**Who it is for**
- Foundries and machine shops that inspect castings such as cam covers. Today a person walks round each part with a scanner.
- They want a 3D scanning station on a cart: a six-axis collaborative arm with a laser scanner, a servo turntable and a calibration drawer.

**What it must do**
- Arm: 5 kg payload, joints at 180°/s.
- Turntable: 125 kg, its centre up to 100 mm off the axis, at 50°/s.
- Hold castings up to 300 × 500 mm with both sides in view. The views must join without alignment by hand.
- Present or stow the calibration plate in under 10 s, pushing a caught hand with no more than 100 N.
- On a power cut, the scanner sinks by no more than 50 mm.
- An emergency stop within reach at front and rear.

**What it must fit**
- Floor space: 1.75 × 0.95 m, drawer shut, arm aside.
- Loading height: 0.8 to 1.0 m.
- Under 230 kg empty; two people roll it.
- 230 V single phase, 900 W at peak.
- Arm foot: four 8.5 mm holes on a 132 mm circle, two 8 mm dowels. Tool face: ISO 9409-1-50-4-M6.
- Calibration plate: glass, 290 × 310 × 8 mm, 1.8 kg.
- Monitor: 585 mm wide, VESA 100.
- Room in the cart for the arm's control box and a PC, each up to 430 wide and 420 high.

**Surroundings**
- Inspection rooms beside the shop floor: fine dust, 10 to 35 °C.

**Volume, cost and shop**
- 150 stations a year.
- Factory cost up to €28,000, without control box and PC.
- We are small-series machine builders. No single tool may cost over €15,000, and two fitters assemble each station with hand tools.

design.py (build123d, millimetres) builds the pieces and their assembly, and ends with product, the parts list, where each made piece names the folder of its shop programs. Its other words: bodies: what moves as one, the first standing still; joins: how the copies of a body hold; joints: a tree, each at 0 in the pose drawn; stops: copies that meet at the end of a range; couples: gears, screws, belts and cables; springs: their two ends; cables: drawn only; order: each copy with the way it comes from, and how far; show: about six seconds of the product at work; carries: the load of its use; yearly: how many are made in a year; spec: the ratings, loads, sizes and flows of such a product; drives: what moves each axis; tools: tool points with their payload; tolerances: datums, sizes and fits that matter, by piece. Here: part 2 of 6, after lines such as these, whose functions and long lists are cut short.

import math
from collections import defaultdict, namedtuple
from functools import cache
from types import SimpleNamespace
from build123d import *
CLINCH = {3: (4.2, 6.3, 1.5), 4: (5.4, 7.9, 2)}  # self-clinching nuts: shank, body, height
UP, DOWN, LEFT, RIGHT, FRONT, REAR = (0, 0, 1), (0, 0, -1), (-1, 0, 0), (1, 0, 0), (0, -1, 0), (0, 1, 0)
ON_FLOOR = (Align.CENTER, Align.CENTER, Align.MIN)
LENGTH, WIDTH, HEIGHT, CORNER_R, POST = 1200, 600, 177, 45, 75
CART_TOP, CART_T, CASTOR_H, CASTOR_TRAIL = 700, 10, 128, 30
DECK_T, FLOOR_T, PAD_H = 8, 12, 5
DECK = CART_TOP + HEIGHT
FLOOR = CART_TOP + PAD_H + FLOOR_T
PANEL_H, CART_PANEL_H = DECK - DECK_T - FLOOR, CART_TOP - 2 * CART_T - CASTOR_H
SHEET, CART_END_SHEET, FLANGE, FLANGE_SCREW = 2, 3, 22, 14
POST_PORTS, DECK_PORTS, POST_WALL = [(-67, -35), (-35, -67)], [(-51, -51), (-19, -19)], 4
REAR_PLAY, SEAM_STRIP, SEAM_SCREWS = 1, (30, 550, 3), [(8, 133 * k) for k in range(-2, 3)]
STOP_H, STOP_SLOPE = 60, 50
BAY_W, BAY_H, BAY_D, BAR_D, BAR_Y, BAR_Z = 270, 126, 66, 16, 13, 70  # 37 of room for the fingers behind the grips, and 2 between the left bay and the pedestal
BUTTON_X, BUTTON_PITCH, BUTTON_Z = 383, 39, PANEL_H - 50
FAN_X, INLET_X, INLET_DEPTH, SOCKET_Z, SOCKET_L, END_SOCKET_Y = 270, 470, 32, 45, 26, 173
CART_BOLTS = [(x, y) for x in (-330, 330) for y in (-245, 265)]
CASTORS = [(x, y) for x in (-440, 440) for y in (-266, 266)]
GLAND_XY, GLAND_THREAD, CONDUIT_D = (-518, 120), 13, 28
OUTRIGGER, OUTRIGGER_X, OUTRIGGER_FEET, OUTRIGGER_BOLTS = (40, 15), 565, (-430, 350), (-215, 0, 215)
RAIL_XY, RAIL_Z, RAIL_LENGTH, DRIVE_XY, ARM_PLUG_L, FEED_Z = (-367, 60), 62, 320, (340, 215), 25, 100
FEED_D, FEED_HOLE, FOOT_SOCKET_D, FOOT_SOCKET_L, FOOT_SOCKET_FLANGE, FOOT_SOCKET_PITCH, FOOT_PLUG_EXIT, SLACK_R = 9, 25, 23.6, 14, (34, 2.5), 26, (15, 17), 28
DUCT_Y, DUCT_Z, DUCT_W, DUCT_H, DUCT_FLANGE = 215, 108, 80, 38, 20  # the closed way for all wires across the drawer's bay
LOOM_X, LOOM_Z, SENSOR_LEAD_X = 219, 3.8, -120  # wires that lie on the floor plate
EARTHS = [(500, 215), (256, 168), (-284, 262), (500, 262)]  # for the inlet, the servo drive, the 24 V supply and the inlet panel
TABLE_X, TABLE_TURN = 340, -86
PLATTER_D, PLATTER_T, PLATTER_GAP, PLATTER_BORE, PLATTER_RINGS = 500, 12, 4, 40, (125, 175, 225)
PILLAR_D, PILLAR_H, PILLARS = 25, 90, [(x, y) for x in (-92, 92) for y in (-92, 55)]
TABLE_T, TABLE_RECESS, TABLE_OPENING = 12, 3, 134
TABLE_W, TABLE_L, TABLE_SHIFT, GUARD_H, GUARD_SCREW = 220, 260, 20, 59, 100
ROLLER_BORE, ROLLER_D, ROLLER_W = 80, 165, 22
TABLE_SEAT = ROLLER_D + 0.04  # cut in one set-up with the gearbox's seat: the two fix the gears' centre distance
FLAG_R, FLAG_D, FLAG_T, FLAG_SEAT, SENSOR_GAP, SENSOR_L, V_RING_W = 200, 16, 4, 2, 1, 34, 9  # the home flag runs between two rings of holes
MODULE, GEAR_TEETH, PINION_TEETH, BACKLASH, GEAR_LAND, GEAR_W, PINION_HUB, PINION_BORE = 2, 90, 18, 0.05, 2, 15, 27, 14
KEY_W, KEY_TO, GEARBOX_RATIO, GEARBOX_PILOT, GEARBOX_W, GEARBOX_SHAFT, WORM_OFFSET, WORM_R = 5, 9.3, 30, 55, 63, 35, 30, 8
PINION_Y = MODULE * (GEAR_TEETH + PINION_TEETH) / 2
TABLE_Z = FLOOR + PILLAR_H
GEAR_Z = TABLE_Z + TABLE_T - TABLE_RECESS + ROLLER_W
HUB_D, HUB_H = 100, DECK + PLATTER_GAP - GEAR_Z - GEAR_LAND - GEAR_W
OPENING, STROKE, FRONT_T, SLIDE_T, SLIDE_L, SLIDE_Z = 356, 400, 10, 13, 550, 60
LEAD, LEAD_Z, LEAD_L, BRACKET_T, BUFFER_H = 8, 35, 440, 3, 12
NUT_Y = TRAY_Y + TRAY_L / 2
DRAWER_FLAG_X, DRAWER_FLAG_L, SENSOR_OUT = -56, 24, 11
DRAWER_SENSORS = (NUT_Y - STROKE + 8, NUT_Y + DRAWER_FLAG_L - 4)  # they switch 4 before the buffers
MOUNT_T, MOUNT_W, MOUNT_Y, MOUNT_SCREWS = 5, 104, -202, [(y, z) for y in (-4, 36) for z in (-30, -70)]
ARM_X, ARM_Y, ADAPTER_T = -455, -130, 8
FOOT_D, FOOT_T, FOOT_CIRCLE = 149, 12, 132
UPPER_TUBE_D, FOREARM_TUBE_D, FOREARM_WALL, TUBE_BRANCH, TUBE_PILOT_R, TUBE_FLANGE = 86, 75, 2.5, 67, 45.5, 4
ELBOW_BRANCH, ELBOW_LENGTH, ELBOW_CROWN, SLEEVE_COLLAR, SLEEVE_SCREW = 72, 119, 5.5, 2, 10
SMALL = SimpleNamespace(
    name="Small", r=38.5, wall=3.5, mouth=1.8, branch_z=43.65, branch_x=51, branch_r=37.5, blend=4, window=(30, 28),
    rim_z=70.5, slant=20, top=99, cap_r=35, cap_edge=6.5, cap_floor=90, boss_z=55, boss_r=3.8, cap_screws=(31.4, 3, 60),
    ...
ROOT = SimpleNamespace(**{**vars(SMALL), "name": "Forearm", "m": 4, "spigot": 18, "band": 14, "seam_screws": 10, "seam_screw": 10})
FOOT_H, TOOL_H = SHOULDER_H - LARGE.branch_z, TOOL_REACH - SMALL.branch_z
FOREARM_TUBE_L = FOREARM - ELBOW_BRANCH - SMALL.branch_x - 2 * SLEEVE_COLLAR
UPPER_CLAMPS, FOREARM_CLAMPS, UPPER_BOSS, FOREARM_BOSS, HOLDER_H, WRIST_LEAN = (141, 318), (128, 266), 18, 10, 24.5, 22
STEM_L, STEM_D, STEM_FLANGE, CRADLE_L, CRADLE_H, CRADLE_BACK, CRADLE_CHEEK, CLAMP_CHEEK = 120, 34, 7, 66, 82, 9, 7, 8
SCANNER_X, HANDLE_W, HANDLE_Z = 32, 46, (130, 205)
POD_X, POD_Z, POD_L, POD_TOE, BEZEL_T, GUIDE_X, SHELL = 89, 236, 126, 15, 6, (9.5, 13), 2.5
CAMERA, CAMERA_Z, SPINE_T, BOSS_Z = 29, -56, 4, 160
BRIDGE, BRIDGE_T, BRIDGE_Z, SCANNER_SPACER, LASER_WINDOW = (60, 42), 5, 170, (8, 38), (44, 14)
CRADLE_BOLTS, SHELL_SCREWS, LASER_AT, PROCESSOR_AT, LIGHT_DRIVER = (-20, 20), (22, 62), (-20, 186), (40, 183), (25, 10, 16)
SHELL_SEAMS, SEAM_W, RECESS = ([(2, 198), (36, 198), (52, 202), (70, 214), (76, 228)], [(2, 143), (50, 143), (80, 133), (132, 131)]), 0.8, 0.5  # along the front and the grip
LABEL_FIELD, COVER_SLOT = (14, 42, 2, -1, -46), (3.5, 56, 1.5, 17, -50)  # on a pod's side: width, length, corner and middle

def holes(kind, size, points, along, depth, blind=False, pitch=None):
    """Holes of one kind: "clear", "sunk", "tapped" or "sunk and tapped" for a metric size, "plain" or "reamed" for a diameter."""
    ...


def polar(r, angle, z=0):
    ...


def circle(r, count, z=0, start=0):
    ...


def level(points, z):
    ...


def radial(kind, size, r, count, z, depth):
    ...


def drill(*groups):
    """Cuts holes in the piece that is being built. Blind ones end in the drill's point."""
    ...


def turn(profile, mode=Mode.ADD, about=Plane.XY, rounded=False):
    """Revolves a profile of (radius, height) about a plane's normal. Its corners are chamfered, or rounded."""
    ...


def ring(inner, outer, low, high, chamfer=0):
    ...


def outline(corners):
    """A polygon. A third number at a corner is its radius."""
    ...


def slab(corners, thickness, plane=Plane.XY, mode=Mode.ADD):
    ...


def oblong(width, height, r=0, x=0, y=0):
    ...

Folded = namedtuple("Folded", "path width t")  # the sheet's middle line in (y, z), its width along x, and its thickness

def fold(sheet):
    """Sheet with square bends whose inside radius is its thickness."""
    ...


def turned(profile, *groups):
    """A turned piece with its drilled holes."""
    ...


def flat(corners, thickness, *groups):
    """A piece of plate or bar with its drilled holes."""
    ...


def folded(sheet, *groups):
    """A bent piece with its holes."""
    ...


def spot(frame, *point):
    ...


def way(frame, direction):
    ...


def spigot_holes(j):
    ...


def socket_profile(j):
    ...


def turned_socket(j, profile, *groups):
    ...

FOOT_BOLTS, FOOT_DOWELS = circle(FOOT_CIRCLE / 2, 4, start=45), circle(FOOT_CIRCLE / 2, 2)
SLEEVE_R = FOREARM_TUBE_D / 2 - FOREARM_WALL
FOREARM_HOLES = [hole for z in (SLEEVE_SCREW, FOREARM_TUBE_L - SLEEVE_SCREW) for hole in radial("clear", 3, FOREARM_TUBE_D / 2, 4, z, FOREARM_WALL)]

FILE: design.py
def sleeve_profile(j):
    return [(j.spigot_bore_r, -j.spigot, 0.5), (j.spigot_r - 0.02, -j.spigot, 0.8), (j.spigot_r - 0.02, 0), (FOREARM_TUBE_D / 2, 0), (FOREARM_TUBE_D / 2, SLEEVE_COLLAR),
            (SLEEVE_R - 0.1, SLEEVE_COLLAR), (SLEEVE_R - 0.1, 20, 1), (30, 20, 0.5), (30, 5), (j.spigot_bore_r, 2)]


def sleeve_holes(j):
    return spigot_holes(j) + radial("tapped", 3, SLEEVE_R - 0.1, 4, SLEEVE_COLLAR + SLEEVE_SCREW, 5)


def make_forearm_tube():
    return turned(ring(SLEEVE_R, FOREARM_TUBE_D / 2, 0, FOREARM_TUBE_L), FOREARM_HOLES)


def make_forearm_sleeve():
    return turned(sleeve_profile(SMALL), sleeve_holes(SMALL))


def make_elbow_sleeve():
    return turned(sleeve_profile(ROOT), sleeve_holes(ROOT))


# The tool face is ISO 9409-1-50-4-M6: 63 across, recess 31.5 H7, pin hole 6 H7.
TOOL_PROFILE = [(0, 6 - TOOL_H), (15.75, 6 - TOOL_H), (15.75, -TOOL_H, 0.5), (31.5, -TOOL_H, 0.5), (31.5, 6.5 - TOOL_H), (SMALL.branch_r, 6.5 - TOOL_H, 1.5), *socket_profile(SMALL), (30, -SMALL.spigot - 0.5), (30, -24), (0, -24)]
TOOL_BOLTS, TOOL_PIN = circle(25, 4, start=45), polar(25, 0)
TOOL_FACE_HOLES = holes("tapped", 6, level(TOOL_BOLTS, -TOOL_H), UP, 9, blind=True) + holes("reamed", 6, level([TOOL_PIN], -TOOL_H), UP, 7, blind=True)
TOOL_SOCKET_HOLE = holes("tapped", 8, [polar(SMALL.branch_r, 180, -14.5)], RIGHT, SMALL.branch_r - 30, pitch=1)


def make_tool_flange():
    return turned_socket(SMALL, TOOL_PROFILE, TOOL_FACE_HOLES, TOOL_SOCKET_HOLE)


def make_tool_converter():
    return flat(oblong(25.4, 25.4, 1), 8)


def make_tool_socket():
    return turned([(0, -9), (4, -9), (4, 0), (5, 0), (5, 3), (4, 3), (4, 9), (2.8, 9), (2.8, 4), (0, 4)])


# ------------------------------------------------------------------ arm: conduit clamps
def clamp_hole(r, boss):
    return holes("tapped", 5, [(r + boss, 0, 0)], LEFT, boss - 2)


def band_clamp(r, boss, width, lug=180):
    """A steel band with a T-bolt, and a tapped boss for the conduit holder."""
    with BuildPart() as piece:
        turn(ring(0, r + 0.8, -width / 2, width / 2))
        slab(oblong(boss + 2, 0.7 * width + 1, x=r + boss / 2 - 1), width, Plane.XY.offset(-width / 2))
        with Locations(Rot(0, 0, lug)):
            with Locations((r + 4, -13), (r + 4, 13)):
                Cylinder(6, width)
                Cylinder(5.2, width, mode=Mode.SUBTRACT)
            with Locations((r + 6, 4)):
                Cylinder(2.5, 48, rotation=(90, 0, 0))
            with Locations((r + 6, 22)):
                Cylinder(4.5, 7, rotation=(90, 0, 0))
        turn(ring(0, r, -width, width), Mode.SUBTRACT)
        drill(clamp_hole(r, boss))
    return piece.part


def make_upper_band_clamp():
    return band_clamp(UPPER_TUBE_D / 2, UPPER_BOSS, 20)


def make_forearm_band_clamp():
    return band_clamp(FOREARM_TUBE_D / 2, FOREARM_BOSS, 20)


def make_wrist_band_clamp():
    return band_clamp(SMALL.branch_r, FOREARM_BOSS, 10, 90)


HOLDER_HOLE = holes("clear", 5, [(4, 0, 0)], LEFT, 4)


def holder(lean, rib=0):
    """A ring round the conduit, on a foot. The screw is reached through the lug on top."""
    eye = Plane(Pos(HOLDER_H, 0, 0) * Rot(0, lean, 0))
    with BuildPart() as piece:
        turn(ring(0, 20, -13, 13, 2), about=eye)
        slab(oblong(18, 22, 3), HOLDER_H + 30, Plane.YZ)
        turn(ring(0, CONDUIT_D / 2 + 0.5, -30, 30), Mode.SUBTRACT, eye)
        if rib:
            turn(ring(CONDUIT_D / 2 - rib, CONDUIT_D / 2 + 2, 9, 11, 0.6), about=eye)
        turn(ring(0, 5, 4, 60), Mode.SUBTRACT, Plane.YZ)
        drill(HOLDER_HOLE)
    return piece.part


def make_conduit_holder():
    return holder(0)


def make_wrist_holder():
    """Its rib catches in a corrugation and anchors the conduit's end."""
    return holder(WRIST_LEAN, 0.7)


def make_conduit_protector():
    """Its two halves close round the conduit; they are one solid here"""
    with BuildPart() as piece:
        Sphere(25)
        turn([(CONDUIT_D / 2, -16), (30, -16), (30, 16), (CONDUIT_D / 2, 16), (CONDUIT_D / 2, 2), (CONDUIT_D / 2 - 2, 1), (CONDUIT_D / 2 - 2, -1), (CONDUIT_D / 2, -2)], Mode.INTERSECT)  # its rib lies in a corrugation
    return piece.part


# ------------------------------------------------------------------ scanner
STEM_PROFILE = [(10, -4, 0.5), (15.73, -4, 0.5), (15.73, 0), (31.5, 0, 0.5), (31.5, STEM_FLANGE, 0.5), (STEM_D / 2, STEM_FLANGE, 2), (STEM_D / 2, STEM_L - STEM_FLANGE, 2), (31.5, STEM_L - STEM_FLANGE, 0.5), (31.5, STEM_L, 0.5), (10, STEM_L, 0.5)]
CRADLE_SCREWS = [(x, y) for x in (-24, 24) for y in (-6.5, 6.5)]
STEM_BOLT_HOLES = holes("clear", 6, level(TOOL_BOLTS, STEM_FLANGE), DOWN, STEM_FLANGE)
STEM_CRADLE_HOLES = holes("clear", 5, level(CRADLE_SCREWS, STEM_L - STEM_FLANGE), UP, STEM_FLANGE)
STEM_HOLES = (holes("reamed", 6, [TOOL_PIN], UP, STEM_FLANGE) + holes("clear", 5, level(CRADLE_SCREWS, STEM_L), DOWN, STEM_FLANGE)
              + holes("plain", 9, level(TOOL_BOLTS, STEM_L), DOWN, STEM_FLANGE))  # the last four let the key through
JAW_Y = (SCANNER_SPACER[1] + SPINE_T + BRIDGE_T) / 2  # the cradle's bolts clamp metal only
CHEEK_SCREWS = [(x, JAW_Y + CLAMP_CHEEK / 2) for x in (-26, 26)]
CRADLE_BACK_HOLES = holes("tapped", 5, level(CRADLE_SCREWS, 0), UP, CRADLE_BACK)
CRADLE_BOLT_HOLES = holes("sunk", 4, [(x, -JAW_Y - CRADLE_CHEEK, BOSS_Z - STEM_L) for x in CRADLE_BOLTS], REAR, CRADLE_CHEEK)
CRADLE_CHEEK_HOLES = holes("plain", 5.2, level(CHEEK_SCREWS, 0), UP, CRADLE_BACK)
CHEEK_FRAME = Location(Plane.XZ.offset(-JAW_Y - CLAMP_CHEEK))
CHEEK_OUTLINE = [(-CRADLE_L / 2, CRADLE_BACK), (CRADLE_L / 2, CRADLE_BACK), (CRADLE_L / 2, CRADLE_H, 6), (-CRADLE_L / 2, CRADLE_H, 6)]
CHEEK_BOLT_HOLES = holes("tapped", 4, [(x, BOSS_Z - STEM_L, CLAMP_CHEEK) for x in CRADLE_BOLTS], DOWN, CLAMP_CHEEK)
CHEEK_FOOT_HOLES = holes("tapped", 4, [(x, CRADLE_BACK, CLAMP_CHEEK / 2) for x, _ in CHEEK_SCREWS], REAR, 9, blind=True)


def make_stem():
    return turned(STEM_PROFILE, STEM_BOLT_HOLES, STEM_HOLES)


CRADLE_SECTION = [(-JAW_Y - CRADLE_CHEEK, 0, 3), (JAW_Y + CLAMP_CHEEK + 2, 0, 1), (JAW_Y + CLAMP_CHEEK + 2, CRADLE_BACK, 1), (-JAW_Y, CRADLE_BACK, 4), (-JAW_Y, CRADLE_H, 2), (-JAW_Y - CRADLE_CHEEK, CRADLE_H, 2)]


def make_cradle():
    """The back with its fixed cheek. The scanner is laid in from the open side."""
    with BuildPart() as piece:
        slab(CRADLE_SECTION, CRADLE_L, Plane.YZ.offset(-CRADLE_L / 2))
        drill(CRADLE_BACK_HOLES, CRADLE_BOLT_HOLES, CRADLE_CHEEK_HOLES)
    return piece.part


def make_clamp_cheek():
    """The bolts draw it flat onto the heat bridge. Its foot screws have 0.6 of play each way, and are tightened last."""
    return flat(CHEEK_OUTLINE, CLAMP_CHEEK, CHEEK_BOLT_HOLES, CHEEK_FOOT_HOLES)


PODS = [Rot(0, 0, side) * Pos(POD_X, 0, POD_Z) * Rot(0, -POD_TOE, 0) for side in (0, 180)]  # z is the camera's line of sight, x points outward


def pod(wall):
    """A camera pod's outside or, with a wall, its room, which is open at the front."""
    with BuildPart() as body:
        for z, depth, width, r in ((wall - POD_L, 60, 68, 17), (wall - BEZEL_T, 56, 58, 15)):
            with BuildSketch(Plane.XY.offset(z)):
                RectangleRounded(depth - 2 * wall, width - 2 * wall, r - wall)
        loft(ruled=True)
        fillet(body.faces().sort_by(Axis.Z)[0].edges(), 12 - wall)
    return body.part


@cache
def scanner_body(wall):
    """The handle, whose shoulder flows into one pod, and both pods as far as the light guides."""
    depth, middle = HANDLE_Z[1] - HANDLE_Z[0], sum(HANDLE_Z) / 2
    rows = [(36, middle, 0, depth, HANDLE_W), (52, middle + 1, 3, depth + 4, HANDLE_W), (70, middle + 1, 9, depth + 24, HANDLE_W + 4), (84, middle, 14, depth + 36, HANDLE_W + 8), (100, middle + 3, POD_TOE, depth + 38, HANDLE_W + 9)]
    with BuildPart() as body:
        sections = []
        for x, z, lean, deep, wide in rows:
            sections.append(Plane(Pos(x, 0, z) * Rot(0, 90 - lean, 0)) * outline(oblong(deep - 2 * wall, wide - 2 * wall, 12 - wall)))
        loft(sections)
        extrude(sections[0], 130, dir=LEFT)
        for place in PODS:
            add(place * pod(wall).split(Plane.YZ.offset(GUIDE_X[0] + wall), Keep.BOTTOM))
    return body.part


SPINE_Y = CAMERA / 2
SHELL_BOLTS = [x - SCANNER_X for x in CRADLE_BOLTS]
SCANNER_SOCKET = PODS[1] * Pos(-2, 0, -POD_L) * Rot(180, 0, 0)
DATA_ENTRY, POWER_ENTRY = (SCANNER_SOCKET * Pos(0, y) for y in (10, -10))
BRIDGE_FRAME = Location(Plane.XZ.offset(-SPINE_Y - SPINE_T - BRIDGE_T))
BRIDGE_HOLES = holes("clear", 4, [(x, BOSS_Z, 0) for x in SHELL_BOLTS], UP, BRIDGE_T)
BRIDGE_SCREWS = holes("sunk", 3, [(x, BRIDGE_Z + 4, 0) for x in SHELL_BOLTS], UP, BRIDGE_T)
SHELL_SCREW_HOLES = holes("clear", 3, [(x, SPINE_Y + SPINE_T + 2, BOSS_Z) for x in SHELL_SCREWS], FRONT, 2)


def shell_recesses(side):
    """The seams of a shell, and the field for the label on the pod without the shoulder."""
    with BuildPart() as recesses:
        for seam in SHELL_SEAMS:
            slab([(x, z + SEAM_W) for x, z in seam] + [(x + SEAM_W / 2, z) for x, z in seam[::-1]], 30, Plane.XZ.offset(-15 - 25 * side))
        slab(oblong(*LABEL_FIELD), 30, Plane(PODS[1] * Location(Plane.XZ.offset(25 * side - 15))))
        add(scanner_body(RECESS), mode=Mode.SUBTRACT)
    return recesses.part


def scanner_shell(side):
    """Half of the scanner's case, with bosses that reach the spine. Under the cradle, the heat bridge and the spacers pass through it."""
    with BuildPart() as room:
        add(scanner_body(SHELL))
        for x in SHELL_SCREWS:
            turn(ring(0, 5, 0, 50), Mode.SUBTRACT, Plane((x, SPINE_Y + SPINE_T * (side > 0), BOSS_Z), z_dir=(0, side, 0)))
    with BuildPart() as piece:
        add(scanner_body(0))
        add(room.part, mode=Mode.SUBTRACT)
        slab(oblong(*LASER_WINDOW, 4, x=LASER_AT[0]), 6, Plane.XY.offset(HANDLE_Z[1] - 4), Mode.SUBTRACT)
        add(shell_recesses(side), mode=Mode.SUBTRACT)
        turn(ring(0, 6.2, -5, 2), Mode.SUBTRACT, Plane(DATA_ENTRY if side > 0 else POWER_ENTRY))
        split(bisect_by=Plane(origin=(0, 0, 0), z_dir=(0, side, 0)))
        if side < 0:
            for x in SHELL_SCREWS:
                turn(ring(0, 5, 0, SPINE_Y), about=Plane((x, SPINE_Y, BOSS_Z), z_dir=FRONT))
            for x in SHELL_BOLTS:
                turn(ring(0, 6.5, 0, SPINE_Y + HANDLE_W / 2 - 1), about=Plane((x, SPINE_Y, BOSS_Z), z_dir=FRONT))
            drill(holes("plain", SCANNER_SPACER[0] + 0.4, [(x, SPINE_Y, BOSS_Z) for x in SHELL_BOLTS], FRONT, SCANNER_SPACER[1]))
        else:
            slab(oblong(BRIDGE[0] + 0.8, BRIDGE[1] + 0.8, 4.4, -SCANNER_X, BRIDGE_Z), BRIDGE_T, Plane(BRIDGE_FRAME), Mode.SUBTRACT)
    return piece.part


def make_left_shell():
    with BuildPart() as piece:
        add(scanner_shell(-1))
        drill(holes("plain", 2.3, [(x, SPINE_Y, BOSS_Z) for x in SHELL_SCREWS], FRONT, 10, blind=True))
    return piece.part


def make_right_shell():
    with BuildPart() as piece:
        add(scanner_shell(1))
        drill(SHELL_SCREW_HOLES)
        for hole in SHELL_SCREW_HOLES:
            turn(ring(0, 3.3, 0, 12), Mode.SUBTRACT, Plane(hole.at, z_dir=REAR))
    return piece.part


def pod_slice(low, high):
    with BuildPart() as piece:
        add(pod(0))
        add(pod(SHELL), mode=Mode.SUBTRACT)
        slab(oblong(100, 300), high - low, Plane.YZ.offset(low), Mode.INTERSECT)
    return piece.part


def make_light_guide():
    return pod_slice(*GUIDE_X)


def make_pod_cover():
    with BuildPart() as slots:
        slab(oblong(*COVER_SLOT), 80, Plane.XZ.offset(-40))
        add(pod(2 * RECESS), mode=Mode.SUBTRACT)
    with BuildPart() as piece:
        add(pod_slice(GUIDE_X[1], 40))
        add(slots.part, mode=Mode.SUBTRACT)
    return piece.part


def make_bezel():
    with BuildPart() as piece:
        slab(oblong(56, 58, 15), BEZEL_T, Plane.XY.offset(-BEZEL_T))
        chamfer(piece.faces().sort_by(Axis.Z)[-1].edges(), 2.5)
        turn([(0, -BEZEL_T), (18, -BEZEL_T), (18, -4), (22.2, -4), (22.2, 0), (0, 0)], Mode.SUBTRACT)
    return piece.part


UNIT_HOLES = holes("tapped", 3, [(x, SPINE_Y, 0) for x in (-9, 9)], FRONT, 6, blind=True)
SCANNER_UNITS = [*(place * Pos(0, 0, CAMERA_Z) for place in PODS), Pos(LASER_AT[0], 0, LASER_AT[1]), Pos(PROCESSOR_AT[0], 0, PROCESSOR_AT[1]), Pos(-SCANNER_X, 0, BOSS_Z)]
SCANNER_UNITS[1] *= Rot(0, 0, 180)
SPINE_FRAME = Location(Plane.XZ.offset(-SPINE_Y - SPINE_T))
SPINE_UNIT_HOLES = holes("sunk", 3, [(p.X, p.Z, 0) for place in SCANNER_UNITS for p in (spot(place, hole.at) for hole in UNIT_HOLES)], UP, SPINE_T)
SPINE_BOSS_HOLES = (holes("clear", 4, [(x, BOSS_Z, 0) for x in SHELL_BOLTS], UP, SPINE_T) + holes("clear", 3, [(x, BOSS_Z, 0) for x in SHELL_SCREWS], UP, SPINE_T)
                    + holes("tapped", 3, [hole.at for hole in BRIDGE_SCREWS], UP, SPINE_T))


def make_spine():
    return flat([(-126, 148, 6), (126, 148, 6), (118, 195, 4), (-118, 195, 4)], SPINE_T, SPINE_UNIT_HOLES, SPINE_BOSS_HOLES)


def make_heat_bridge():
    """Leads the 12 W on the spine into cradle, stem and wrist, which keeps the cameras about 20 K over the room"""
    return flat(oblong(*BRIDGE, 4, -SCANNER_X, BRIDGE_Z), BRIDGE_T, BRIDGE_HOLES, BRIDGE_SCREWS)


def make_scanner_spacer():
    return turned(ring(2.25, SCANNER_SPACER[0] / 2, 0, SCANNER_SPACER[1], 0.4))


def make_laser_window():
    return flat(oblong(LASER_WINDOW[0] + 5, LASER_WINDOW[1] + 5, 5), 1)


def make_camera():
    with BuildPart() as piece:
        Box(CAMERA, CAMERA, 30)
        turn([(0, 15), (12.5, 15), (12.5, 20), (14, 20), (14, 48), (11, 48), (11, 46), (0, 46)])
        drill(UNIT_HOLES)
    return piece.part


def make_laser_projector():
    with BuildPart() as piece:
        Box(48, CAMERA, 24)
        with Locations(*[(x, 0, 12) for x in (-14, 0, 14)]):
            Cylinder(5, 6, align=ON_FLOOR)
        drill(UNIT_HOLES)
    return piece.part


def cased_module(length, depth, height):
    with BuildPart() as piece:
        with Locations((0, SPINE_Y - depth / 2, 0)):
            Box(length, depth, height)
        drill(UNIT_HOLES)
    return piece.part


def make_image_processor():
    return cased_module(56, 12, 24)


def make_light_driver():
    return cased_module(*LIGHT_DRIVER)


def make_ring_light():
    return turned(ring(12.1, 22, -4, -1))


def make_filter_window():
    return turned(ring(0, 12, -3.5, -1.5))


def make_scanner_socket():
    """With its plug and ribbed boot."""
    ribs = [corner for z in (12, 15, 18) for corner in ((6, z - 2), (4.8, z - 2), (4.8, z - 1), (6, z - 1))]
    return turned([(0, -8), (6, -8), (6, 0), (8, 0), (8, 3), (6, 3), *ribs, (4.5, 20), (0, 20)])


# ------------------------------------------------------------------ base and cart: posts and panels
CORNERS = [Pos(sx * LENGTH / 2, sy * WIDTH / 2) * Rot(0, 0, angle) for sx, sy, angle in ((1, 1, 0), (-1, 1, 90), (-1, -1, 180), (1, -1, 270))]
PLAIN_CORNERS, STOP_CORNERS = CORNERS[::2], CORNERS[1::2]
POST_SECTION = [(0, -POST), (0, -61), (-4, -61), (-4, -55), (0, -55), (0, 0, CORNER_R), (-55, 0), (-55, -4), (-61, -4), (-61, 0), (-POST, 0), (-POST, -39), (-39, -POST)]
POST_POINTS = [spot(corner, *port) for corner in CORNERS for port in POST_PORTS]


def post_void(ports):
    with BuildSketch() as void:
        add(outline([(-8, -71, 1), (-8, -51, 1), (-4, -51), (-4, -4, CORNER_R - POST_WALL), (-51, -4), (-51, -8, 1), (-71, -8, 1), (-71, -37), (-37, -71)]))
        with Locations(*ports):
            Circle(7, mode=Mode.SUBTRACT)
        if DECK_PORTS[1] in ports:
            fillet(void.vertices().sort_by_distance((0, 0, 0))[:2], 1.5)
    return void.sketch


def post_holes(height):
    return holes("tapped", 6, level(POST_PORTS, 0), UP, 18) + holes("tapped", 6, level(POST_PORTS, height), DOWN, 18)


def corner_post(height, *groups):
    with BuildPart() as piece:
        slab(POST_SECTION, height)
        extrude(post_void(POST_PORTS + DECK_PORTS), height, mode=Mode.SUBTRACT)
        drill(holes("plain", 5, level(POST_PORTS + DECK_PORTS, 0), UP, height))
        drill(post_holes(height), *groups)
    return piece.part


SHORT_POST_H = DECK - STOP_H - FLOOR
DECK_PORT_HOLES = holes("tapped", 6, level(DECK_PORTS, PANEL_H), DOWN, 18)


def make_corner_post():
    return corner_post(PANEL_H, DECK_PORT_HOLES)


def make_short_corner_post():
    return corner_post(SHORT_POST_H)


def make_cart_post():
    return corner_post(CART_PANEL_H)


STOP_FACET = Pos(-POST / 2, -POST / 2, STOP_H) * Rot(0, 0, 45) * Rot(0, STOP_SLOPE, 0) * Pos(23, 0, 0)


def make_stop_corner():
    """The top of a corner post, with the slanted facet for a stop button."""
    with BuildPart() as room:
        extrude(post_void(POST_PORTS), STOP_H - DECK_T - POST_WALL)
        split(bisect_by=Plane(STOP_FACET).offset(-POST_WALL), keep=Keep.BOTTOM)
    with BuildPart() as piece:
        slab(POST_SECTION, STOP_H)
        split(bisect_by=Plane(STOP_FACET), keep=Keep.BOTTOM)
        slab([(-POST - 10, 10.4), (-POST - 10, -POST - 10), (10.4, -POST - 10)], DECK_T, Plane.XY.offset(STOP_H - DECK_T), Mode.SUBTRACT)
        add(room.part, mode=Mode.SUBTRACT)
        turn([(0, -90), (14, -90), (14, -POST_WALL), (8.2, -POST_WALL), (8.2, 1), (0, 1)], Mode.SUBTRACT, Plane(STOP_FACET))
        drill(holes("clear", 6, level(POST_PORTS, 0), UP, STOP_H - DECK_T))
    return piece.part


SIDE = LENGTH / 2 - POST
FRONT_L, REAR_L, END_L = SIDE - OPENING / 2 - 1, SIDE - 1, WIDTH - 2 * POST - 1
Panel = namedtuple("Panel", "length place")  # the outer face looks along -y of its place


def front_place(x, inset=0):
    return Pos(x, inset - WIDTH / 2)


def rear_place(x):
    return Pos(x, WIDTH / 2) * Rot(0, 0, 180)


FRONT_PANELS = [Panel(FRONT_L, front_place(side * (OPENING + FRONT_L) / 2)) for side in (-1, 1)]
REAR_PANELS = [Panel(REAR_L, rear_place(side * SIDE / 2)) for side in (-1, 1)]
END_PANELS = [Panel(END_L, Pos(side * LENGTH / 2, 0) * Rot(0, 0, side * 90)) for side in (-1, 1)]
PARTITIONS = [Panel(SLIDE_L, Pos(side * OPENING / 2, 0) * Rot(0, 0, -side * 90)) for side in (-1, 1)]
CART_LEFT, CART_MULLION, CART_RIGHT, CART_REAR = Panel(446, front_place(-297)), Panel(40, front_place(-53, 4)), Panel(552, front_place(244)), Panel(2 * SIDE - 1, rear_place(0))
BASE_PANELS = FRONT_PANELS + REAR_PANELS + END_PANELS + PARTITIONS
FIXED_PANELS = FRONT_PANELS + REAR_PANELS[1:] + END_PANELS
CART_PANELS = [CART_LEFT, CART_MULLION, CART_RIGHT, CART_REAR, *END_PANELS]


def channel(length, height=PANEL_H, t=SHEET):
    return Folded([(FLANGE, t / 2), (t / 2, t / 2), (t / 2, height - t / 2), (FLANGE, height - t / 2)], length, t)


def nut_holes(size, points, along, t=SHEET):
    """Holes for clinch nuts, entered from the screw's side."""
    return holes("plain", CLINCH[size][0], points, along, t)


def flange_points(length):
    inset = 80 if length > 1000 else 40
    return [(x, FLANGE_SCREW) for x in ((inset - length / 2, length / 2 - inset) if length > 100 else (0,))]


def panel_points(panels):
    return [spot(panel.place, *p) for panel in panels for p in flange_points(panel.length)]


def face_holes(kind, size, points, depth=SHEET):
    return holes(kind, size, [(x, 0, z) for x, z in points], REAR, depth)


def side_panel(length, height=PANEL_H, drilled=(), windows=(), t=SHEET):
    """A channel whose flanges take clinch nuts for the plates above and below."""
    with BuildPart() as piece:
        fold(channel(length, height, t))
        for window in windows:
            slab(window, t, Plane.XZ.offset(-t), Mode.SUBTRACT)
        drill(flange_holes(length, height, t), drilled)
    return piece.part


def flange_holes(length, height=PANEL_H, t=SHEET):
    return nut_holes(4, level(flange_points(length), 0), UP, t) + nut_holes(4, level(flange_points(length), height), DOWN, t)


BUTTONS = [BUTTON_PITCH * (k - 2.5) for k in range(6)]
BUTTON_ROW = BUTTON_X - FRONT_PANELS[1].place.position.X
FAN_AT, INLET_AT = (SIDE / 2 - FAN_X, 62), (SIDE / 2 - INLET_X, SOCKET_Z)
DATA_SOCKETS, ARM_SOCKET, BUZZER_AT, END_SOCKETS = [(x, SOCKET_Z) for x in (-145, -105, -65)], (215, 115), (165, 115), [(-END_SOCKET_Y, SOCKET_Z), (END_SOCKET_Y, SOCKET_Z)]
STOP_SOCKET = (ARM_SOCKET[0], SOCKET_Z)
FAN_HOLES = face_holes("clear", 4, oblong(71.5, 71.5, 0, *FAN_AT))
GRILLE = face_holes("plain", 7, [(FAN_AT[0] + p.X, FAN_AT[1] + p.Y) for r, count in ((0, 1), (11, 6), (22, 12), (33, 18)) for p in circle(r, count)])
INLET_HOLES = nut_holes(3, [(INLET_AT[0], 0, INLET_AT[1] + z) for z in (-20, 20)], REAR)
BOND_HOLE = face_holes("clear", 4, [(SIDE / 2 - EARTHS[-1][0], 95)])
CABINET_SCREWS, SLIDE_SCREWS = ([back - SLIDE_L / 2 for back in row] for row in ((37, 261, 517), (35, 275, 515)))  # the slide's holes, from its front end
STIFFENER_SCREWS = face_holes("clear", 5, [(MOUNT_Y + y, 35) for y, _ in MOUNT_SCREWS[::2]], CART_END_SHEET)
CART_END_HOLES = face_holes("clear", 5, [(MOUNT_Y + y, CART_PANEL_H + CART_T + z) for y, z in MOUNT_SCREWS], CART_END_SHEET) + STIFFENER_SCREWS
# The rear panel is the electrics' cover. Its lower screws are reached from the cart's open bay, through these holes
SERVICE_POINTS = panel_points(REAR_PANELS[:1])
SERVICE_HOLES = holes("plain", 10, level([spot(CART_REAR.place.inverse(), p) for p in SERVICE_POINTS], CART_PANEL_H), DOWN, SHEET)
REAR_H = PANEL_H - REAR_PLAY
REAR_NUTS, REAR_PIN_HOLES = nut_holes(4, level(flange_points(REAR_L), 0), UP), holes("plain", 5.5, level(flange_points(REAR_L), REAR_H), DOWN, SHEET)
BUTTON_HOLES = face_holes("plain", 19.2, [(BUTTON_ROW + x, BUTTON_Z) for x in BUTTONS])
REAR_SOCKET_HOLES, DATA_SOCKET_HOLES, END_SOCKET_HOLES = (face_holes("plain", 22.3, points) for points in ([ARM_SOCKET, STOP_SOCKET, BUZZER_AT], DATA_SOCKETS, END_SOCKETS))
INLET_WINDOW = oblong(47.5, 27.5, 2, *INLET_AT)  # cut-out for an IEC 60320 C14 inlet with switch
BAY_WINDOW = oblong(BAY_W, BAY_H, 4, y=PANEL_H / 2)
WIRE_WINDOW, WIRE_WINDOWS_AT = (72, 28, 6), [(x, DUCT_Z + DUCT_H / 2) for x in (-DUCT_Y, DUCT_Y)]  # the rear one opens into the duct
AIR_SLOTS = [oblong(130, 8, 3, x, z) for x in (-75, 75) for z in (95, 109, 123, 137)]  # too narrow for a finger
DUCT_SCREWS = [(DUCT_Y + y, DUCT_Z - 15) for y in (-40, 40)]
PARTITION_HOLES = face_holes("clear", 4, [(side * y, z) for side in (-1, 1) for y, z in DUCT_SCREWS])
SLIDE_SLOTS = [oblong(9, 4.5, 2, side * x, SLIDE_Z) for side in (-1, 1) for x in (-CABINET_SCREWS[1], SLIDE_SCREWS[2])]  # they suit the left and the right slide
PARTITION_WINDOWS = [oblong(*WIRE_WINDOW, *at) for at in WIRE_WINDOWS_AT] + AIR_SLOTS + SLIDE_SLOTS
CART_WINDOWS = [oblong(485, 470, 20, x, CART_PANEL_H / 2) for x in (-255, 255)]  # bays for the arm's control box and the PC


def make_front_panel():
    return side_panel(FRONT_L)


def make_button_panel():
    return side_panel(FRONT_L, drilled=BUTTON_HOLES)


def make_button_plate():
    return flat(oblong(6 * BUTTON_PITCH + 6, 36, 6), 1, holes("plain", 19.2, [(x, 0, 0) for x in BUTTONS], UP, 1))


def make_rear_panel():
    """It slides in with play under the deck. The lower screws clamp it; the upper ones are tight in the deck and only pin it."""
    return folded(channel(REAR_L, REAR_H), REAR_NUTS, REAR_PIN_HOLES, REAR_SOCKET_HOLES)


def make_inlet_panel():
    return side_panel(REAR_L, drilled=FAN_HOLES + GRILLE + INLET_HOLES + DATA_SOCKET_HOLES + BOND_HOLE, windows=[INLET_WINDOW])


def make_end_panel():
    return side_panel(END_L, drilled=END_SOCKET_HOLES, windows=[BAY_WINDOW])


def make_partition():
    return side_panel(SLIDE_L, drilled=PARTITION_HOLES, windows=PARTITION_WINDOWS)


def make_edge_grommet():
    with BuildPart() as piece:
        for grown, low, thickness, mode in ((3, -SHEET - 1, 1, Mode.ADD), (0, -SHEET, SHEET, Mode.ADD), (3, 0, 1, Mode.ADD), (-1, -SHEET - 1, SHEET + 2, Mode.SUBTRACT)):
            slab(oblong(WIRE_WINDOW[0] + 2 * grown, WIRE_WINDOW[1] + 2 * grown, WIRE_WINDOW[2] + grown), thickness, Plane.XY.offset(low), mode)
    return piece.part


def make_cart_left_panel():
    return side_panel(CART_LEFT.length, CART_PANEL_H)


def make_cart_right_panel():
    return side_panel(CART_RIGHT.length, CART_PANEL_H)


def make_cart_mullion():
    return side_panel(CART_MULLION.length, CART_PANEL_H)


def make_cart_end_panel():
    return side_panel(END_L, CART_PANEL_H, CART_END_HOLES, t=CART_END_SHEET)


def make_cart_rear_panel():
    return side_panel(CART_REAR.length, CART_PANEL_H, SERVICE_HOLES, CART_WINDOWS)


# The duct: a floor between the partitions, whose x runs toward the rear, and a hat-shaped cover on it
DUCT_FLOOR = Folded([(side * (OPENING - SHEET) / 2, z) for side in (-1, 1) for z in (-23, -SHEET / 2)[::-side]], DUCT_W + 2 * DUCT_FLANGE, SHEET)
DUCT_COVER = Folded([(side * y, z) for side in (-1, 1) for y, z in ((DUCT_W / 2 + DUCT_FLANGE, SHEET / 2), ((DUCT_W + SHEET) / 2, SHEET / 2), ((DUCT_W + SHEET) / 2, DUCT_H + SHEET / 2))[::-side]], OPENING - 1, SHEET)
DUCT_COVER_HOLES = holes("clear", 4, level(oblong(280, DUCT_W + 2 * DUCT_FLANGE - 15), SHEET), DOWN, SHEET)
DUCT_NUTS = (nut_holes(4, [(hole.at.Y, hole.at.X, 0) for hole in DUCT_COVER_HOLES], DOWN)
             + [hole for side in (-1, 1) for hole in nut_holes(4, [(y - DUCT_Y, side * OPENING / 2, z - DUCT_Z) for y, z in DUCT_SCREWS], (0, -side, 0))])
# A channel behind the cart's end panel leads the monitor's moment to the cart's top and floor; its x runs upward
STIFFENER = Folded([(side * 36, z) for side in (-1, 1) for z in (32, CART_END_SHEET / 2)[::-side]], CART_PANEL_H - 20, CART_END_SHEET)
STIFFENER_FRAME = Location(Plane((MOUNT_Y + sum(y for y, _ in MOUNT_SCREWS) / 4, CART_END_SHEET, CART_PANEL_H / 2), x_dir=UP, z_dir=REAR))
STIFFENER_HOLES = holes("clear", 5, level([spot(STIFFENER_FRAME.inverse(), hole.at) for hole in CART_END_HOLES], 0), UP, CART_END_SHEET)


def make_duct_floor():
    return folded(DUCT_FLOOR, DUCT_NUTS)


def make_duct_cover():
    return folded(DUCT_COVER, DUCT_COVER_HOLES)

def make_cable_clip():
    with BuildPart() as piece:
        slab(oblong(37, 2 * LOOM_Z + 0.6, y=LOOM_Z + 0.3), 16, Plane.XZ.offset(-8))
        slab(oblong(34, 2 * LOOM_Z - 2, y=LOOM_Z), 16, Plane.XZ.offset(-8), Mode.SUBTRACT)
    return piece.part


def make_mast_stiffener():
    return folded(STIFFENER, STIFFENER_HOLES)


BAY = Folded([(side * (BAY_W + SHEET) / 2 + side * out, z) for side in (-1, 1) for out, z in ((20, SHEET / 2), (0, SHEET / 2), (0, BAY_D - SHEET / 2))[::-side]], PANEL_H - 12, SHEET)
BAY_HOLES = [hole for side in (-1, 1) for hole in holes("clear", 6, [(BAR_Z - PANEL_H / 2, side * (BAY_W / 2 + SHEET), BAR_Y)], (0, -side, 0), SHEET)]


def end_holes(size, length, depth):
    return holes("tapped", size, [(0, 0, 0)], UP, depth, blind=True) + holes("tapped", size, [(0, 0, length)], DOWN, depth, blind=True)


BAR_PROFILE, BAR_HOLES = ring(0, BAR_D / 2, 0, BAY_W), end_holes(6, BAY_W, 14)


def make_handle_bay():
    return folded(BAY, BAY_HOLES)


def make_handle_bar():
    return turned(BAR_PROFILE, BAR_HOLES)


def make_handle_grip():
    ribs = [corner for k in range(5) for corner in ((11, 18 * k + 4), (14, 18 * k + 6), (14, 18 * k + 12), (11, 18 * k + 14))]
    return turned([(BAR_D / 2 - 0.2, 0), (11, 0), *ribs, (11, 90), (BAR_D / 2 - 0.2, 90)])


# ------------------------------------------------------------------ base and cart: plates
def edge_holes(panels, z, along, depth):
    return holes("sunk", 6, level(POST_POINTS, z), along, depth) + holes("sunk", 4, level(panel_points(panels), z), along, depth)


def shifted(points, x, y):
    return [Vector(p) + Vector(x, y) for p in points]


def sized(group, size):
    return [hole for hole in group if hole.size == size]


ARM_BOLTS, ARM_DOWELS = shifted(FOOT_BOLTS, ARM_X, ARM_Y), shifted(FOOT_DOWELS, ARM_X, ARM_Y)
DRIVE_BRACKETS = [Pos(0, NUT_Y + BUFFER_H), Pos(0, NUT_Y - STROKE - BRACKET_T - BUFFER_H) * Rot(0, 0, 180)]
DRIVE_BRACKET_FEET = holes("clear", 4, [(x, 22, BRACKET_T) for x in (-36, 36)], DOWN, BRACKET_T)
SENSOR_BRACKETS = [Pos(DRAWER_FLAG_X - SENSOR_GAP - SENSOR_OUT, y) * Rot(0, 0, 90) for y in DRAWER_SENSORS]
SENSOR_BRACKET_FEET = holes("clear", 4, [(x, 22, BRACKET_T) for x in (-12, 12)], DOWN, BRACKET_T)
RAIL_HOLES = holes("clear", 4, [(x, 0, 1) for x in (8 - RAIL_LENGTH / 2, RAIL_LENGTH / 2 - 8)], DOWN, 1)
RAIL_BRACKET_FEET = holes("clear", 4, [(x, 22, BRACKET_T) for x in (-130, 0, 130)], DOWN, BRACKET_T)
SERVO_DRIVE_HOLES = holes("clear", 4, [(x, 0, 2) for x in (-83, 83)], DOWN, 2)
FLOOR_EDGE_HOLES = edge_holes(BASE_PANELS, 0, UP, FLOOR_T)
FLOOR_BOLT_HOLES = holes("sunk", 8, ARM_BOLTS + shifted(PILLARS, TABLE_X, 0), UP, FLOOR_T)
FLOOR_FITTINGS = [spot(place, hole.at) for places, group in ((DRIVE_BRACKETS, DRIVE_BRACKET_FEET), (SENSOR_BRACKETS, SENSOR_BRACKET_FEET), ([Pos(RAIL_XY)], RAIL_BRACKET_FEET), ([Pos(DRIVE_XY)], SERVO_DRIVE_HOLES))
                  for place in places for hole in group]
FLOOR_TAPPED = holes("tapped", 4, level([*FLOOR_FITTINGS, *EARTHS], FLOOR_T), DOWN, FLOOR_T) + holes("tapped", 8, level(CART_BOLTS, 0), UP, FLOOR_T)


def make_floor_plate():
    with BuildPart() as piece:
        slab(oblong(LENGTH, WIDTH, CORNER_R), FLOOR_T)
        with BuildSketch():
            with Locations((-275, -60)), GridLocations(1, 20, 1, 10):  # air inlet
                SlotOverall(100, 10)
        extrude(amount=FLOOR_T, mode=Mode.SUBTRACT)
        drill(FLOOR_EDGE_HOLES, FLOOR_BOLT_HOLES, FLOOR_TAPPED)
    return piece.part


REAR_DECK_HOLES = holes("sunk and tapped", 4, level(SERVICE_POINTS, DECK_T), DOWN, DECK_T)
CORNER_HOLES = holes("sunk", 6, [spot(corner, *port, DECK_T) for corner in PLAIN_CORNERS for port in DECK_PORTS], DOWN, DECK_T)
SEAM_HOLES, SEAM_THREADS = holes("sunk", 4, level(SEAM_SCREWS, DECK_T), DOWN, DECK_T), holes("tapped", 4, level(SEAM_SCREWS, 0), UP, SEAM_STRIP[2])
DECK_HOLES = edge_holes(FIXED_PANELS + PARTITIONS, DECK_T, DOWN, DECK_T) + REAR_DECK_HOLES + CORNER_HOLES + SEAM_HOLES
HOME_SENSOR_XY = (TABLE_X, -FLAG_R)
HOME_SENSOR_Z = PANEL_H + DECK_T + PLATTER_GAP + FLAG_SEAT - FLAG_T - SENSOR_GAP
ARM_DECK_HOLES = [hole for hole in DECK_HOLES if hole.at.X < 0] + holes("clear", 8, level(ARM_BOLTS, DECK_T), DOWN, DECK_T) + holes("reamed", 8, level(ARM_DOWELS, DECK_T), DOWN, DECK_T)
FOOT_SOCKET_HOLES = holes("clear", 3, level(oblong(FOOT_SOCKET_PITCH, FOOT_SOCKET_PITCH), FOOT_SOCKET_FLANGE[1]), DOWN, FOOT_SOCKET_FLANGE[1])
ARM_DECK_HOLES += holes("tapped", 3, level(shifted([hole.at for hole in FOOT_SOCKET_HOLES], ARM_X, ARM_Y), DECK_T), DOWN, DECK_T)
TABLE_DECK_HOLES = [hole for hole in DECK_HOLES if hole.at.X > 0] + holes("tapped", 8, level([HOME_SENSOR_XY], DECK_T), DOWN, DECK_T, pitch=1)


def deck_outline(side):
    """Half of the deck, with one corner cut for the stop button."""
    x, y = LENGTH / 2, WIDTH / 2
    return [(side * corner[0], side * corner[1], *corner[2:]) for corner in ((0.25, -y), (x - POST, -y), (x, POST - y), (x, y, CORNER_R), (0.25, y))]


def make_arm_deck():
    return flat(deck_outline(-1), DECK_T, ARM_DECK_HOLES, holes("plain", FOOT_SOCKET_D + 0.9, [(ARM_X, ARM_Y, 0)], UP, DECK_T), holes("plain", 40.5, level([GLAND_XY], 0), UP, DECK_T))


def make_table_deck():
    return flat(deck_outline(1), DECK_T, TABLE_DECK_HOLES, holes("plain", HUB_D + 4, [(TABLE_X, 0, 0)], UP, DECK_T))


def make_seam_strip():
    """Screwed under the table deck's edge, it carries the arm deck's and keeps the two flush."""
    return flat(oblong(*SEAM_STRIP[:2], 3), SEAM_STRIP[2], SEAM_THREADS)


ADAPTER_HOLES = holes("clear", 8, FOOT_BOLTS, UP, ADAPTER_T) + holes("reamed", 8, FOOT_DOWELS, UP, ADAPTER_T)
PEDESTAL_PROFILE = ring(57.5, 75, 0, PANEL_H, 1)
PEDESTAL_HOLES = (holes("tapped", 8, FOOT_BOLTS, UP, 20, blind=True) + holes("tapped", 8, level(FOOT_BOLTS, PANEL_H), DOWN, 20, blind=True) + holes("plain", FEED_HOLE, [(0, 75, FEED_Z)], FRONT, 19))


def make_adapter_plate():
    return turned(ring(25, FOOT_D / 2 - 0.5, 0, ADAPTER_T), ADAPTER_HOLES)


def make_diamond_pin(d, length, shank):
    """Its head is relieved toward the dowel or spigot that centres the piece, so that it only clocks it."""
    with BuildPart() as piece:
        slab([(3 * d / 8, 0), (0, 0.7 * d), (-3 * d / 8, 0), (0, -0.7 * d)], length)
        turn(ring(0, d / 2 - 0.01, 1, length, 0.5), Mode.INTERSECT)
        turn(ring(0, d / 2 + 0.02, 0, shank, 0.5))
    return piece.part


def make_pedestal():
    return turned(PEDESTAL_PROFILE, PEDESTAL_HOLES)


def make_pedestal_grommet():
    """It closes round the lead once the plug is through. Its slit is left out"""
    r = FEED_HOLE / 2 + 0.2
    return turned([(FEED_D / 2, -20, 1), (r, -20, 1), (r, 0), (r + 3, 0), (r + 3, 3, 1), (FEED_D / 2, 3, 1)])


def make_foot_socket():
    width, thickness = FOOT_SOCKET_FLANGE
    with BuildPart() as piece:
        slab(oblong(width, width, 4), thickness)
        turn([(0, -FOOT_SOCKET_L), (FOOT_SOCKET_D / 2, -FOOT_SOCKET_L, 2), (FOOT_SOCKET_D / 2, 0), (10, 0), (10, 10, 0.5), (0, 10)])
        drill(FOOT_SOCKET_HOLES)
    return piece.part


def make_foot_plug():
    """The end of the arm's own lead. It is pushed on through the open foot, with the arm hanging a hand's width above."""
    reach, height = FOOT_PLUG_EXIT
    with BuildPart() as piece:
        turn([(0, 10), (9.98, 10), (9.98, 4, 0.5), (12, 4), (12, height + 5, 2), (0, height + 5)])
        slab(oblong(10, 6, 2, y=height), reach, Plane.YZ)
    return piece.part


CART_TOP_HOLES, CART_FLOOR_HOLES = edge_holes(CART_PANELS, CART_T, DOWN, CART_T), edge_holes(CART_PANELS, 0, UP, CART_T)
CART_BOLT_HOLES, CASTOR_HOLES = holes("clear", 8, level(CART_BOLTS, 0), UP, CART_T), holes("tapped", 12, level(CASTORS, 0), UP, CART_T)
OUTRIGGER_THREADS = holes("tapped", 8, [(x, y, 0) for x in (-OUTRIGGER_X, OUTRIGGER_X) for y in OUTRIGGER_BOLTS], UP, CART_T)
OUTRIGGER_HOLES, OUTRIGGER_FOOT_HOLES = (holes(kind, m, [(0, y, 0) for y in row], UP, OUTRIGGER[1]) for kind, m, row in (("clear", 8, OUTRIGGER_BOLTS), ("tapped", 12, OUTRIGGER_FEET)))


def make_cart_top():
    with BuildPart() as piece:
        slab(oblong(LENGTH, WIDTH, CORNER_R), CART_T)
        for x in (-265, 265):
            slab(oblong(470, 430, 40, x), CART_T, mode=Mode.SUBTRACT)
        drill(CART_TOP_HOLES, CART_BOLT_HOLES, holes("plain", 12, SERVICE_POINTS, UP, CART_T))
    return piece.part


def make_cart_floor():
    return flat(oblong(LENGTH, WIDTH, CORNER_R), CART_T, CART_FLOOR_HOLES, CASTOR_HOLES, OUTRIGGER_THREADS)


def make_outrigger():
    """At work the station stands on four levelling feet, well outside its castors"""
    front, rear = OUTRIGGER_FEET
    return flat(oblong(OUTRIGGER[0], rear - front + OUTRIGGER[0], y=(front + rear) / 2), OUTRIGGER[1], OUTRIGGER_HOLES, OUTRIGGER_FOOT_HOLES)


def make_levelling_foot():
    return turned([(0, 0), (30, 0), (30, 6), (11, 18), (8, 18), (8, 26), (6, 26), (6, 151, 1), (0, 151)])


def make_castor_fork():
    with BuildPart() as piece:
        turn([(0, -22), (34, -22), (34, -10, 3), (25, -6), (25, 0), (6, 0), (6, 25), (0, 25)])
        for y in (-20, 17):
            slab([(-28, -20), (28, -20), (CASTOR_TRAIL + 15, -78), (CASTOR_TRAIL + 7, -90), (CASTOR_TRAIL - 9, -90)], 3, Plane.XZ.offset(y))
        slab([(20, -16), (84, -16), (100, -28), (98, -30), (83, -19), (20, -19)], 30, Plane.XZ.offset(-15))
        turn(ring(0, 5, -23, 23), about=Plane((CASTOR_TRAIL, 0, 50 - CASTOR_H), z_dir=REAR))
    return piece.part


def make_castor_wheel():
    return turned([(5.05, -16.9), (14, -16.9), (14, -6), (38, -6), (38, -16), (50, -16, 4), (50, 16, 4), (38, 16), (38, 6), (14, 6), (14, 16.9), (5.05, 16.9)])


def make_base_pad():
    return turned(ring(4.5, 20, 0, PAD_H))


# ------------------------------------------------------------------ turntable
def gear_outline(teeth):
    """Involute teeth of 20 degrees, the first one on +x."""
    pitch_r = MODULE * teeth / 2
    base_r, root_r, tip_r = pitch_r * math.cos(math.radians(20)), pitch_r - 1.25 * MODULE, pitch_r + MODULE

    def involute(r):
        angle = math.acos(min(base_r / r, 1))
        return math.tan(angle) - angle

    def half(r):
        return math.degrees((math.pi * MODULE / 2 - BACKLASH) / (2 * pitch_r) + involute(pitch_r) - involute(r))

    low = max(base_r, root_r)
    edges = []
    for k in range(teeth):
        middle, step = 360 * k / teeth, 360 / teeth
        for side in (-1, 1):
            edges.append(Edge.make_three_point_arc(*(polar(r, middle + side * half(r)) for r in (low, (low + tip_r) / 2, tip_r))))
            if low > root_r:
                edges.append(Edge.make_line(*(polar(r, middle + side * half(low)) for r in (root_r, low))))
        edges.append(Edge.make_three_point_arc(*(polar(tip_r, middle + side * half(tip_r)) for side in (-1, 0, 1))))
        edges.append(Edge.make_three_point_arc(*(polar(root_r, middle + angle) for angle in (half(low), step / 2, step - half(low)))))
    return Face(Wire(edges))


TABLE_OUTLINE = oblong(TABLE_W, TABLE_L, 15, y=TABLE_SHIFT)
GUARD = Folded([(side * (TABLE_W + SHEET) / 2, z) for side in (-1, 1) for z in (TABLE_L / 2 - 0.5, -SHEET / 2)[::-side]], GUARD_H, SHEET)  # x runs upward
GUARD_HOLES = [hole for side in (-1, 1) for hole in holes("clear", 4, [((TABLE_T - GUARD_H) / 2, side * (TABLE_W / 2 + SHEET), GUARD_SCREW)], (0, -side, 0), SHEET)]
GUARD_HOLES += holes("clear", 4, [((TABLE_T - GUARD_H) / 2, 50, -SHEET)], UP, SHEET)
GUARDS = [Location(Plane((0, TABLE_SHIFT - side * TABLE_L / 2, GUARD_H / 2), x_dir=UP, z_dir=(0, side, 0))) for side in (1, -1)]
TABLE_GUARD_HOLES = [tap for place in GUARDS for hole in GUARD_HOLES for tap in holes("tapped", 4, [spot(place, hole.at + hole.along * SHEET)], way(place, hole.along), 8, blind=True)]
PILLAR_PROFILE, PILLAR_HOLES = ring(0, PILLAR_D / 2, 0, PILLAR_H, 0.5), end_holes(8, PILLAR_H, 20)
ROLLER_OUTER_HOLES = holes("clear", 5, circle(74, 10, ROLLER_W - 5.4), DOWN, ROLLER_W - 5.4)
ROLLER_INNER_HOLES = holes("tapped", 5, circle(48.5, 10, ROLLER_W), DOWN, ROLLER_W)
GEARBOX_SCREWS = circle(32.5, 4, start=45)  # side flange of a size 30 worm gearbox: pilot 55, four M6 on 65
TABLE_PILLAR_HOLES = holes("clear", 8, level(PILLARS, TABLE_T), DOWN, TABLE_T)
TABLE_GEARBOX_HOLES = holes("clear", 6, level(shifted(GEARBOX_SCREWS, 0, PINION_Y), TABLE_T), DOWN, TABLE_T)
TABLE_BEARING_HOLES = holes("tapped", 5, circle(74, 10, TABLE_T - TABLE_RECESS), DOWN, TABLE_T - TABLE_RECESS)
GEAR_TOP = GEAR_LAND + GEAR_W
GEAR_PROFILE = [(25, -5, 0.5), (ROLLER_BORE / 2 - 0.02, -5, 0.8), (ROLLER_BORE / 2 - 0.02, 0), (56, 0), (56, GEAR_LAND), (MODULE * (GEAR_TEETH + 2) / 2, GEAR_LAND), (MODULE * (GEAR_TEETH + 2) / 2, GEAR_TOP), (25, GEAR_TOP, 0.5)]
PLATTER_BOLTS = circle(33, 5, start=18)
GEAR_BEARING_HOLES = holes("sunk", 5, circle(48.5, 10, GEAR_TOP), DOWN, GEAR_TOP)
GEAR_HUB_HOLES = holes("tapped", 6, level(PLATTER_BOLTS, GEAR_TOP), DOWN, GEAR_TOP + 5)
PINION_PROFILE = [(PINION_BORE / 2, -PINION_HUB, 0.5), (15, -PINION_HUB, 0.5), (15, 0), (MODULE * (PINION_TEETH + 2) / 2, 0), (MODULE * (PINION_TEETH + 2) / 2, GEAR_W + 2), (PINION_BORE / 2, GEAR_W + 2, 0.5)]
PINION_HOLE = holes("tapped", 4, [(15, 0, -8)], LEFT, 15 - KEY_TO)
HUB_PROFILE = [(0, -5), (24.98, -5, 0.8), (24.98, 0), (HUB_D / 2, 0, 0.5), (HUB_D / 2, HUB_H, 1), (PLATTER_BORE / 2 - 0.02, HUB_H), (PLATTER_BORE / 2 - 0.02, HUB_H + PLATTER_T - 0.5, 0.8), (0, HUB_H + PLATTER_T - 0.5)]
HUB_HOLES = holes("clear", 6, level(PLATTER_BOLTS, HUB_H), DOWN, HUB_H)
FIXTURE_BOLTS = [(x, y) for x in (-145, 145) for y in (-50, 50)]
PLATTER_BOLT_HOLES = holes("sunk", 6, level(PLATTER_BOLTS, PLATTER_T), DOWN, PLATTER_T)
FLAG_HOLE = holes("plain", FLAG_D + 0.3, [(0, -FLAG_R, 0)], UP, FLAG_SEAT, blind=True)
PLATTER_HOLES = holes("tapped", 6, [p for r, count in zip(PLATTER_RINGS, (12, 24, 24)) for p in circle(r, count, PLATTER_T)] + level(FIXTURE_BOLTS, PLATTER_T), DOWN, PLATTER_T)


def make_pillar():
    return turned(PILLAR_PROFILE, PILLAR_HOLES)


def make_table_plate():
    with BuildPart() as piece:
        slab(TABLE_OUTLINE, TABLE_T)
        turn([(0, 0), (TABLE_OPENING / 2, 0), (TABLE_OPENING / 2, TABLE_T - TABLE_RECESS), (TABLE_SEAT / 2, TABLE_T - TABLE_RECESS), (TABLE_SEAT / 2, TABLE_T), (0, TABLE_T)], Mode.SUBTRACT)
        drill(TABLE_PILLAR_HOLES, TABLE_GEARBOX_HOLES, TABLE_BEARING_HOLES, TABLE_GUARD_HOLES, holes("plain", GEARBOX_PILOT, [(0, PINION_Y, 0)], UP, TABLE_T))
    return piece.part


def make_gear_guard():
    """Two of them close round the gears, which a hand could reach through the open drawer."""
    return folded(GUARD, GUARD_HOLES)


def make_table_gear():
    with BuildPart() as piece:
        turn(GEAR_PROFILE)
        turn(ring(80, 100, 0, GEAR_TOP), Mode.SUBTRACT)
        with BuildSketch(Plane.XY.offset(GEAR_LAND)):
            add(gear_outline(GEAR_TEETH))
            Circle(70, mode=Mode.SUBTRACT)
        extrude(amount=GEAR_W)
        drill(GEAR_BEARING_HOLES, GEAR_HUB_HOLES)
    return piece.part


def make_pinion():
    with BuildPart() as piece:
        extrude(gear_outline(PINION_TEETH), GEAR_W + 2, dir=UP)
        turn(ring(0, 10, 0, GEAR_W + 2), Mode.SUBTRACT)
        turn([(min(corner[0], 15), *corner[1:]) for corner in PINION_PROFILE[:2] + PINION_PROFILE[4:]])
        slab(oblong(KEY_TO, KEY_W, x=KEY_TO / 2), PINION_HUB + GEAR_W + 2, Plane.XY.offset(-PINION_HUB), Mode.SUBTRACT)  # keyway DIN 6885 for a 14 shaft
        drill(PINION_HOLE)
    return piece.part


def make_table_hub():
    return turned(HUB_PROFILE, HUB_HOLES)


def make_platter():
    return turned(ring(PLATTER_BORE / 2, PLATTER_D / 2, 0, PLATTER_T), PLATTER_BOLT_HOLES, PLATTER_HOLES, FLAG_HOLE)


def make_table_bearing_outer_ring():
    with BuildPart() as piece:
        turn([(62.03, 0), (ROLLER_D / 2 - 0.01, 0, 0.6), (ROLLER_D / 2 - 0.01, ROLLER_W, 0.6), (62.03, ROLLER_W), (62.03, 15), (66.03, 11), (62.03, 7)])
        drill(ROLLER_OUTER_HOLES)
        with Locations(*[hole.at for hole in ROLLER_OUTER_HOLES]):
            Cylinder(4.75, 6, align=ON_FLOOR, mode=Mode.SUBTRACT)
    return piece.part


def make_table_bearing_inner_ring():
    return turned([(ROLLER_BORE / 2, 0, 0.6), (62, 0), (62, 7), (66, 11), (62, 15), (62, ROLLER_W), (ROLLER_BORE / 2, ROLLER_W, 0.6)], ROLLER_INNER_HOLES)


GEARBOX_HOLES = holes("tapped", 6, GEARBOX_SCREWS, DOWN, 11, blind=True)
SERVO_FACE = Pos(60, WORM_OFFSET, -GEARBOX_W / 2) * Rot(0, 90, 0)
SERVO_HOLES = holes("clear", 5, circle(35, 4, 8, 45), DOWN, 8)
GEARBOX_INPUT_HOLES = holes("tapped", 5, [spot(SERVO_FACE, p) for p in circle(35, 4, 0, 45)], LEFT, 10, blind=True)
PINION_Z = GEAR_Z + GEAR_LAND - 1 - TABLE_Z
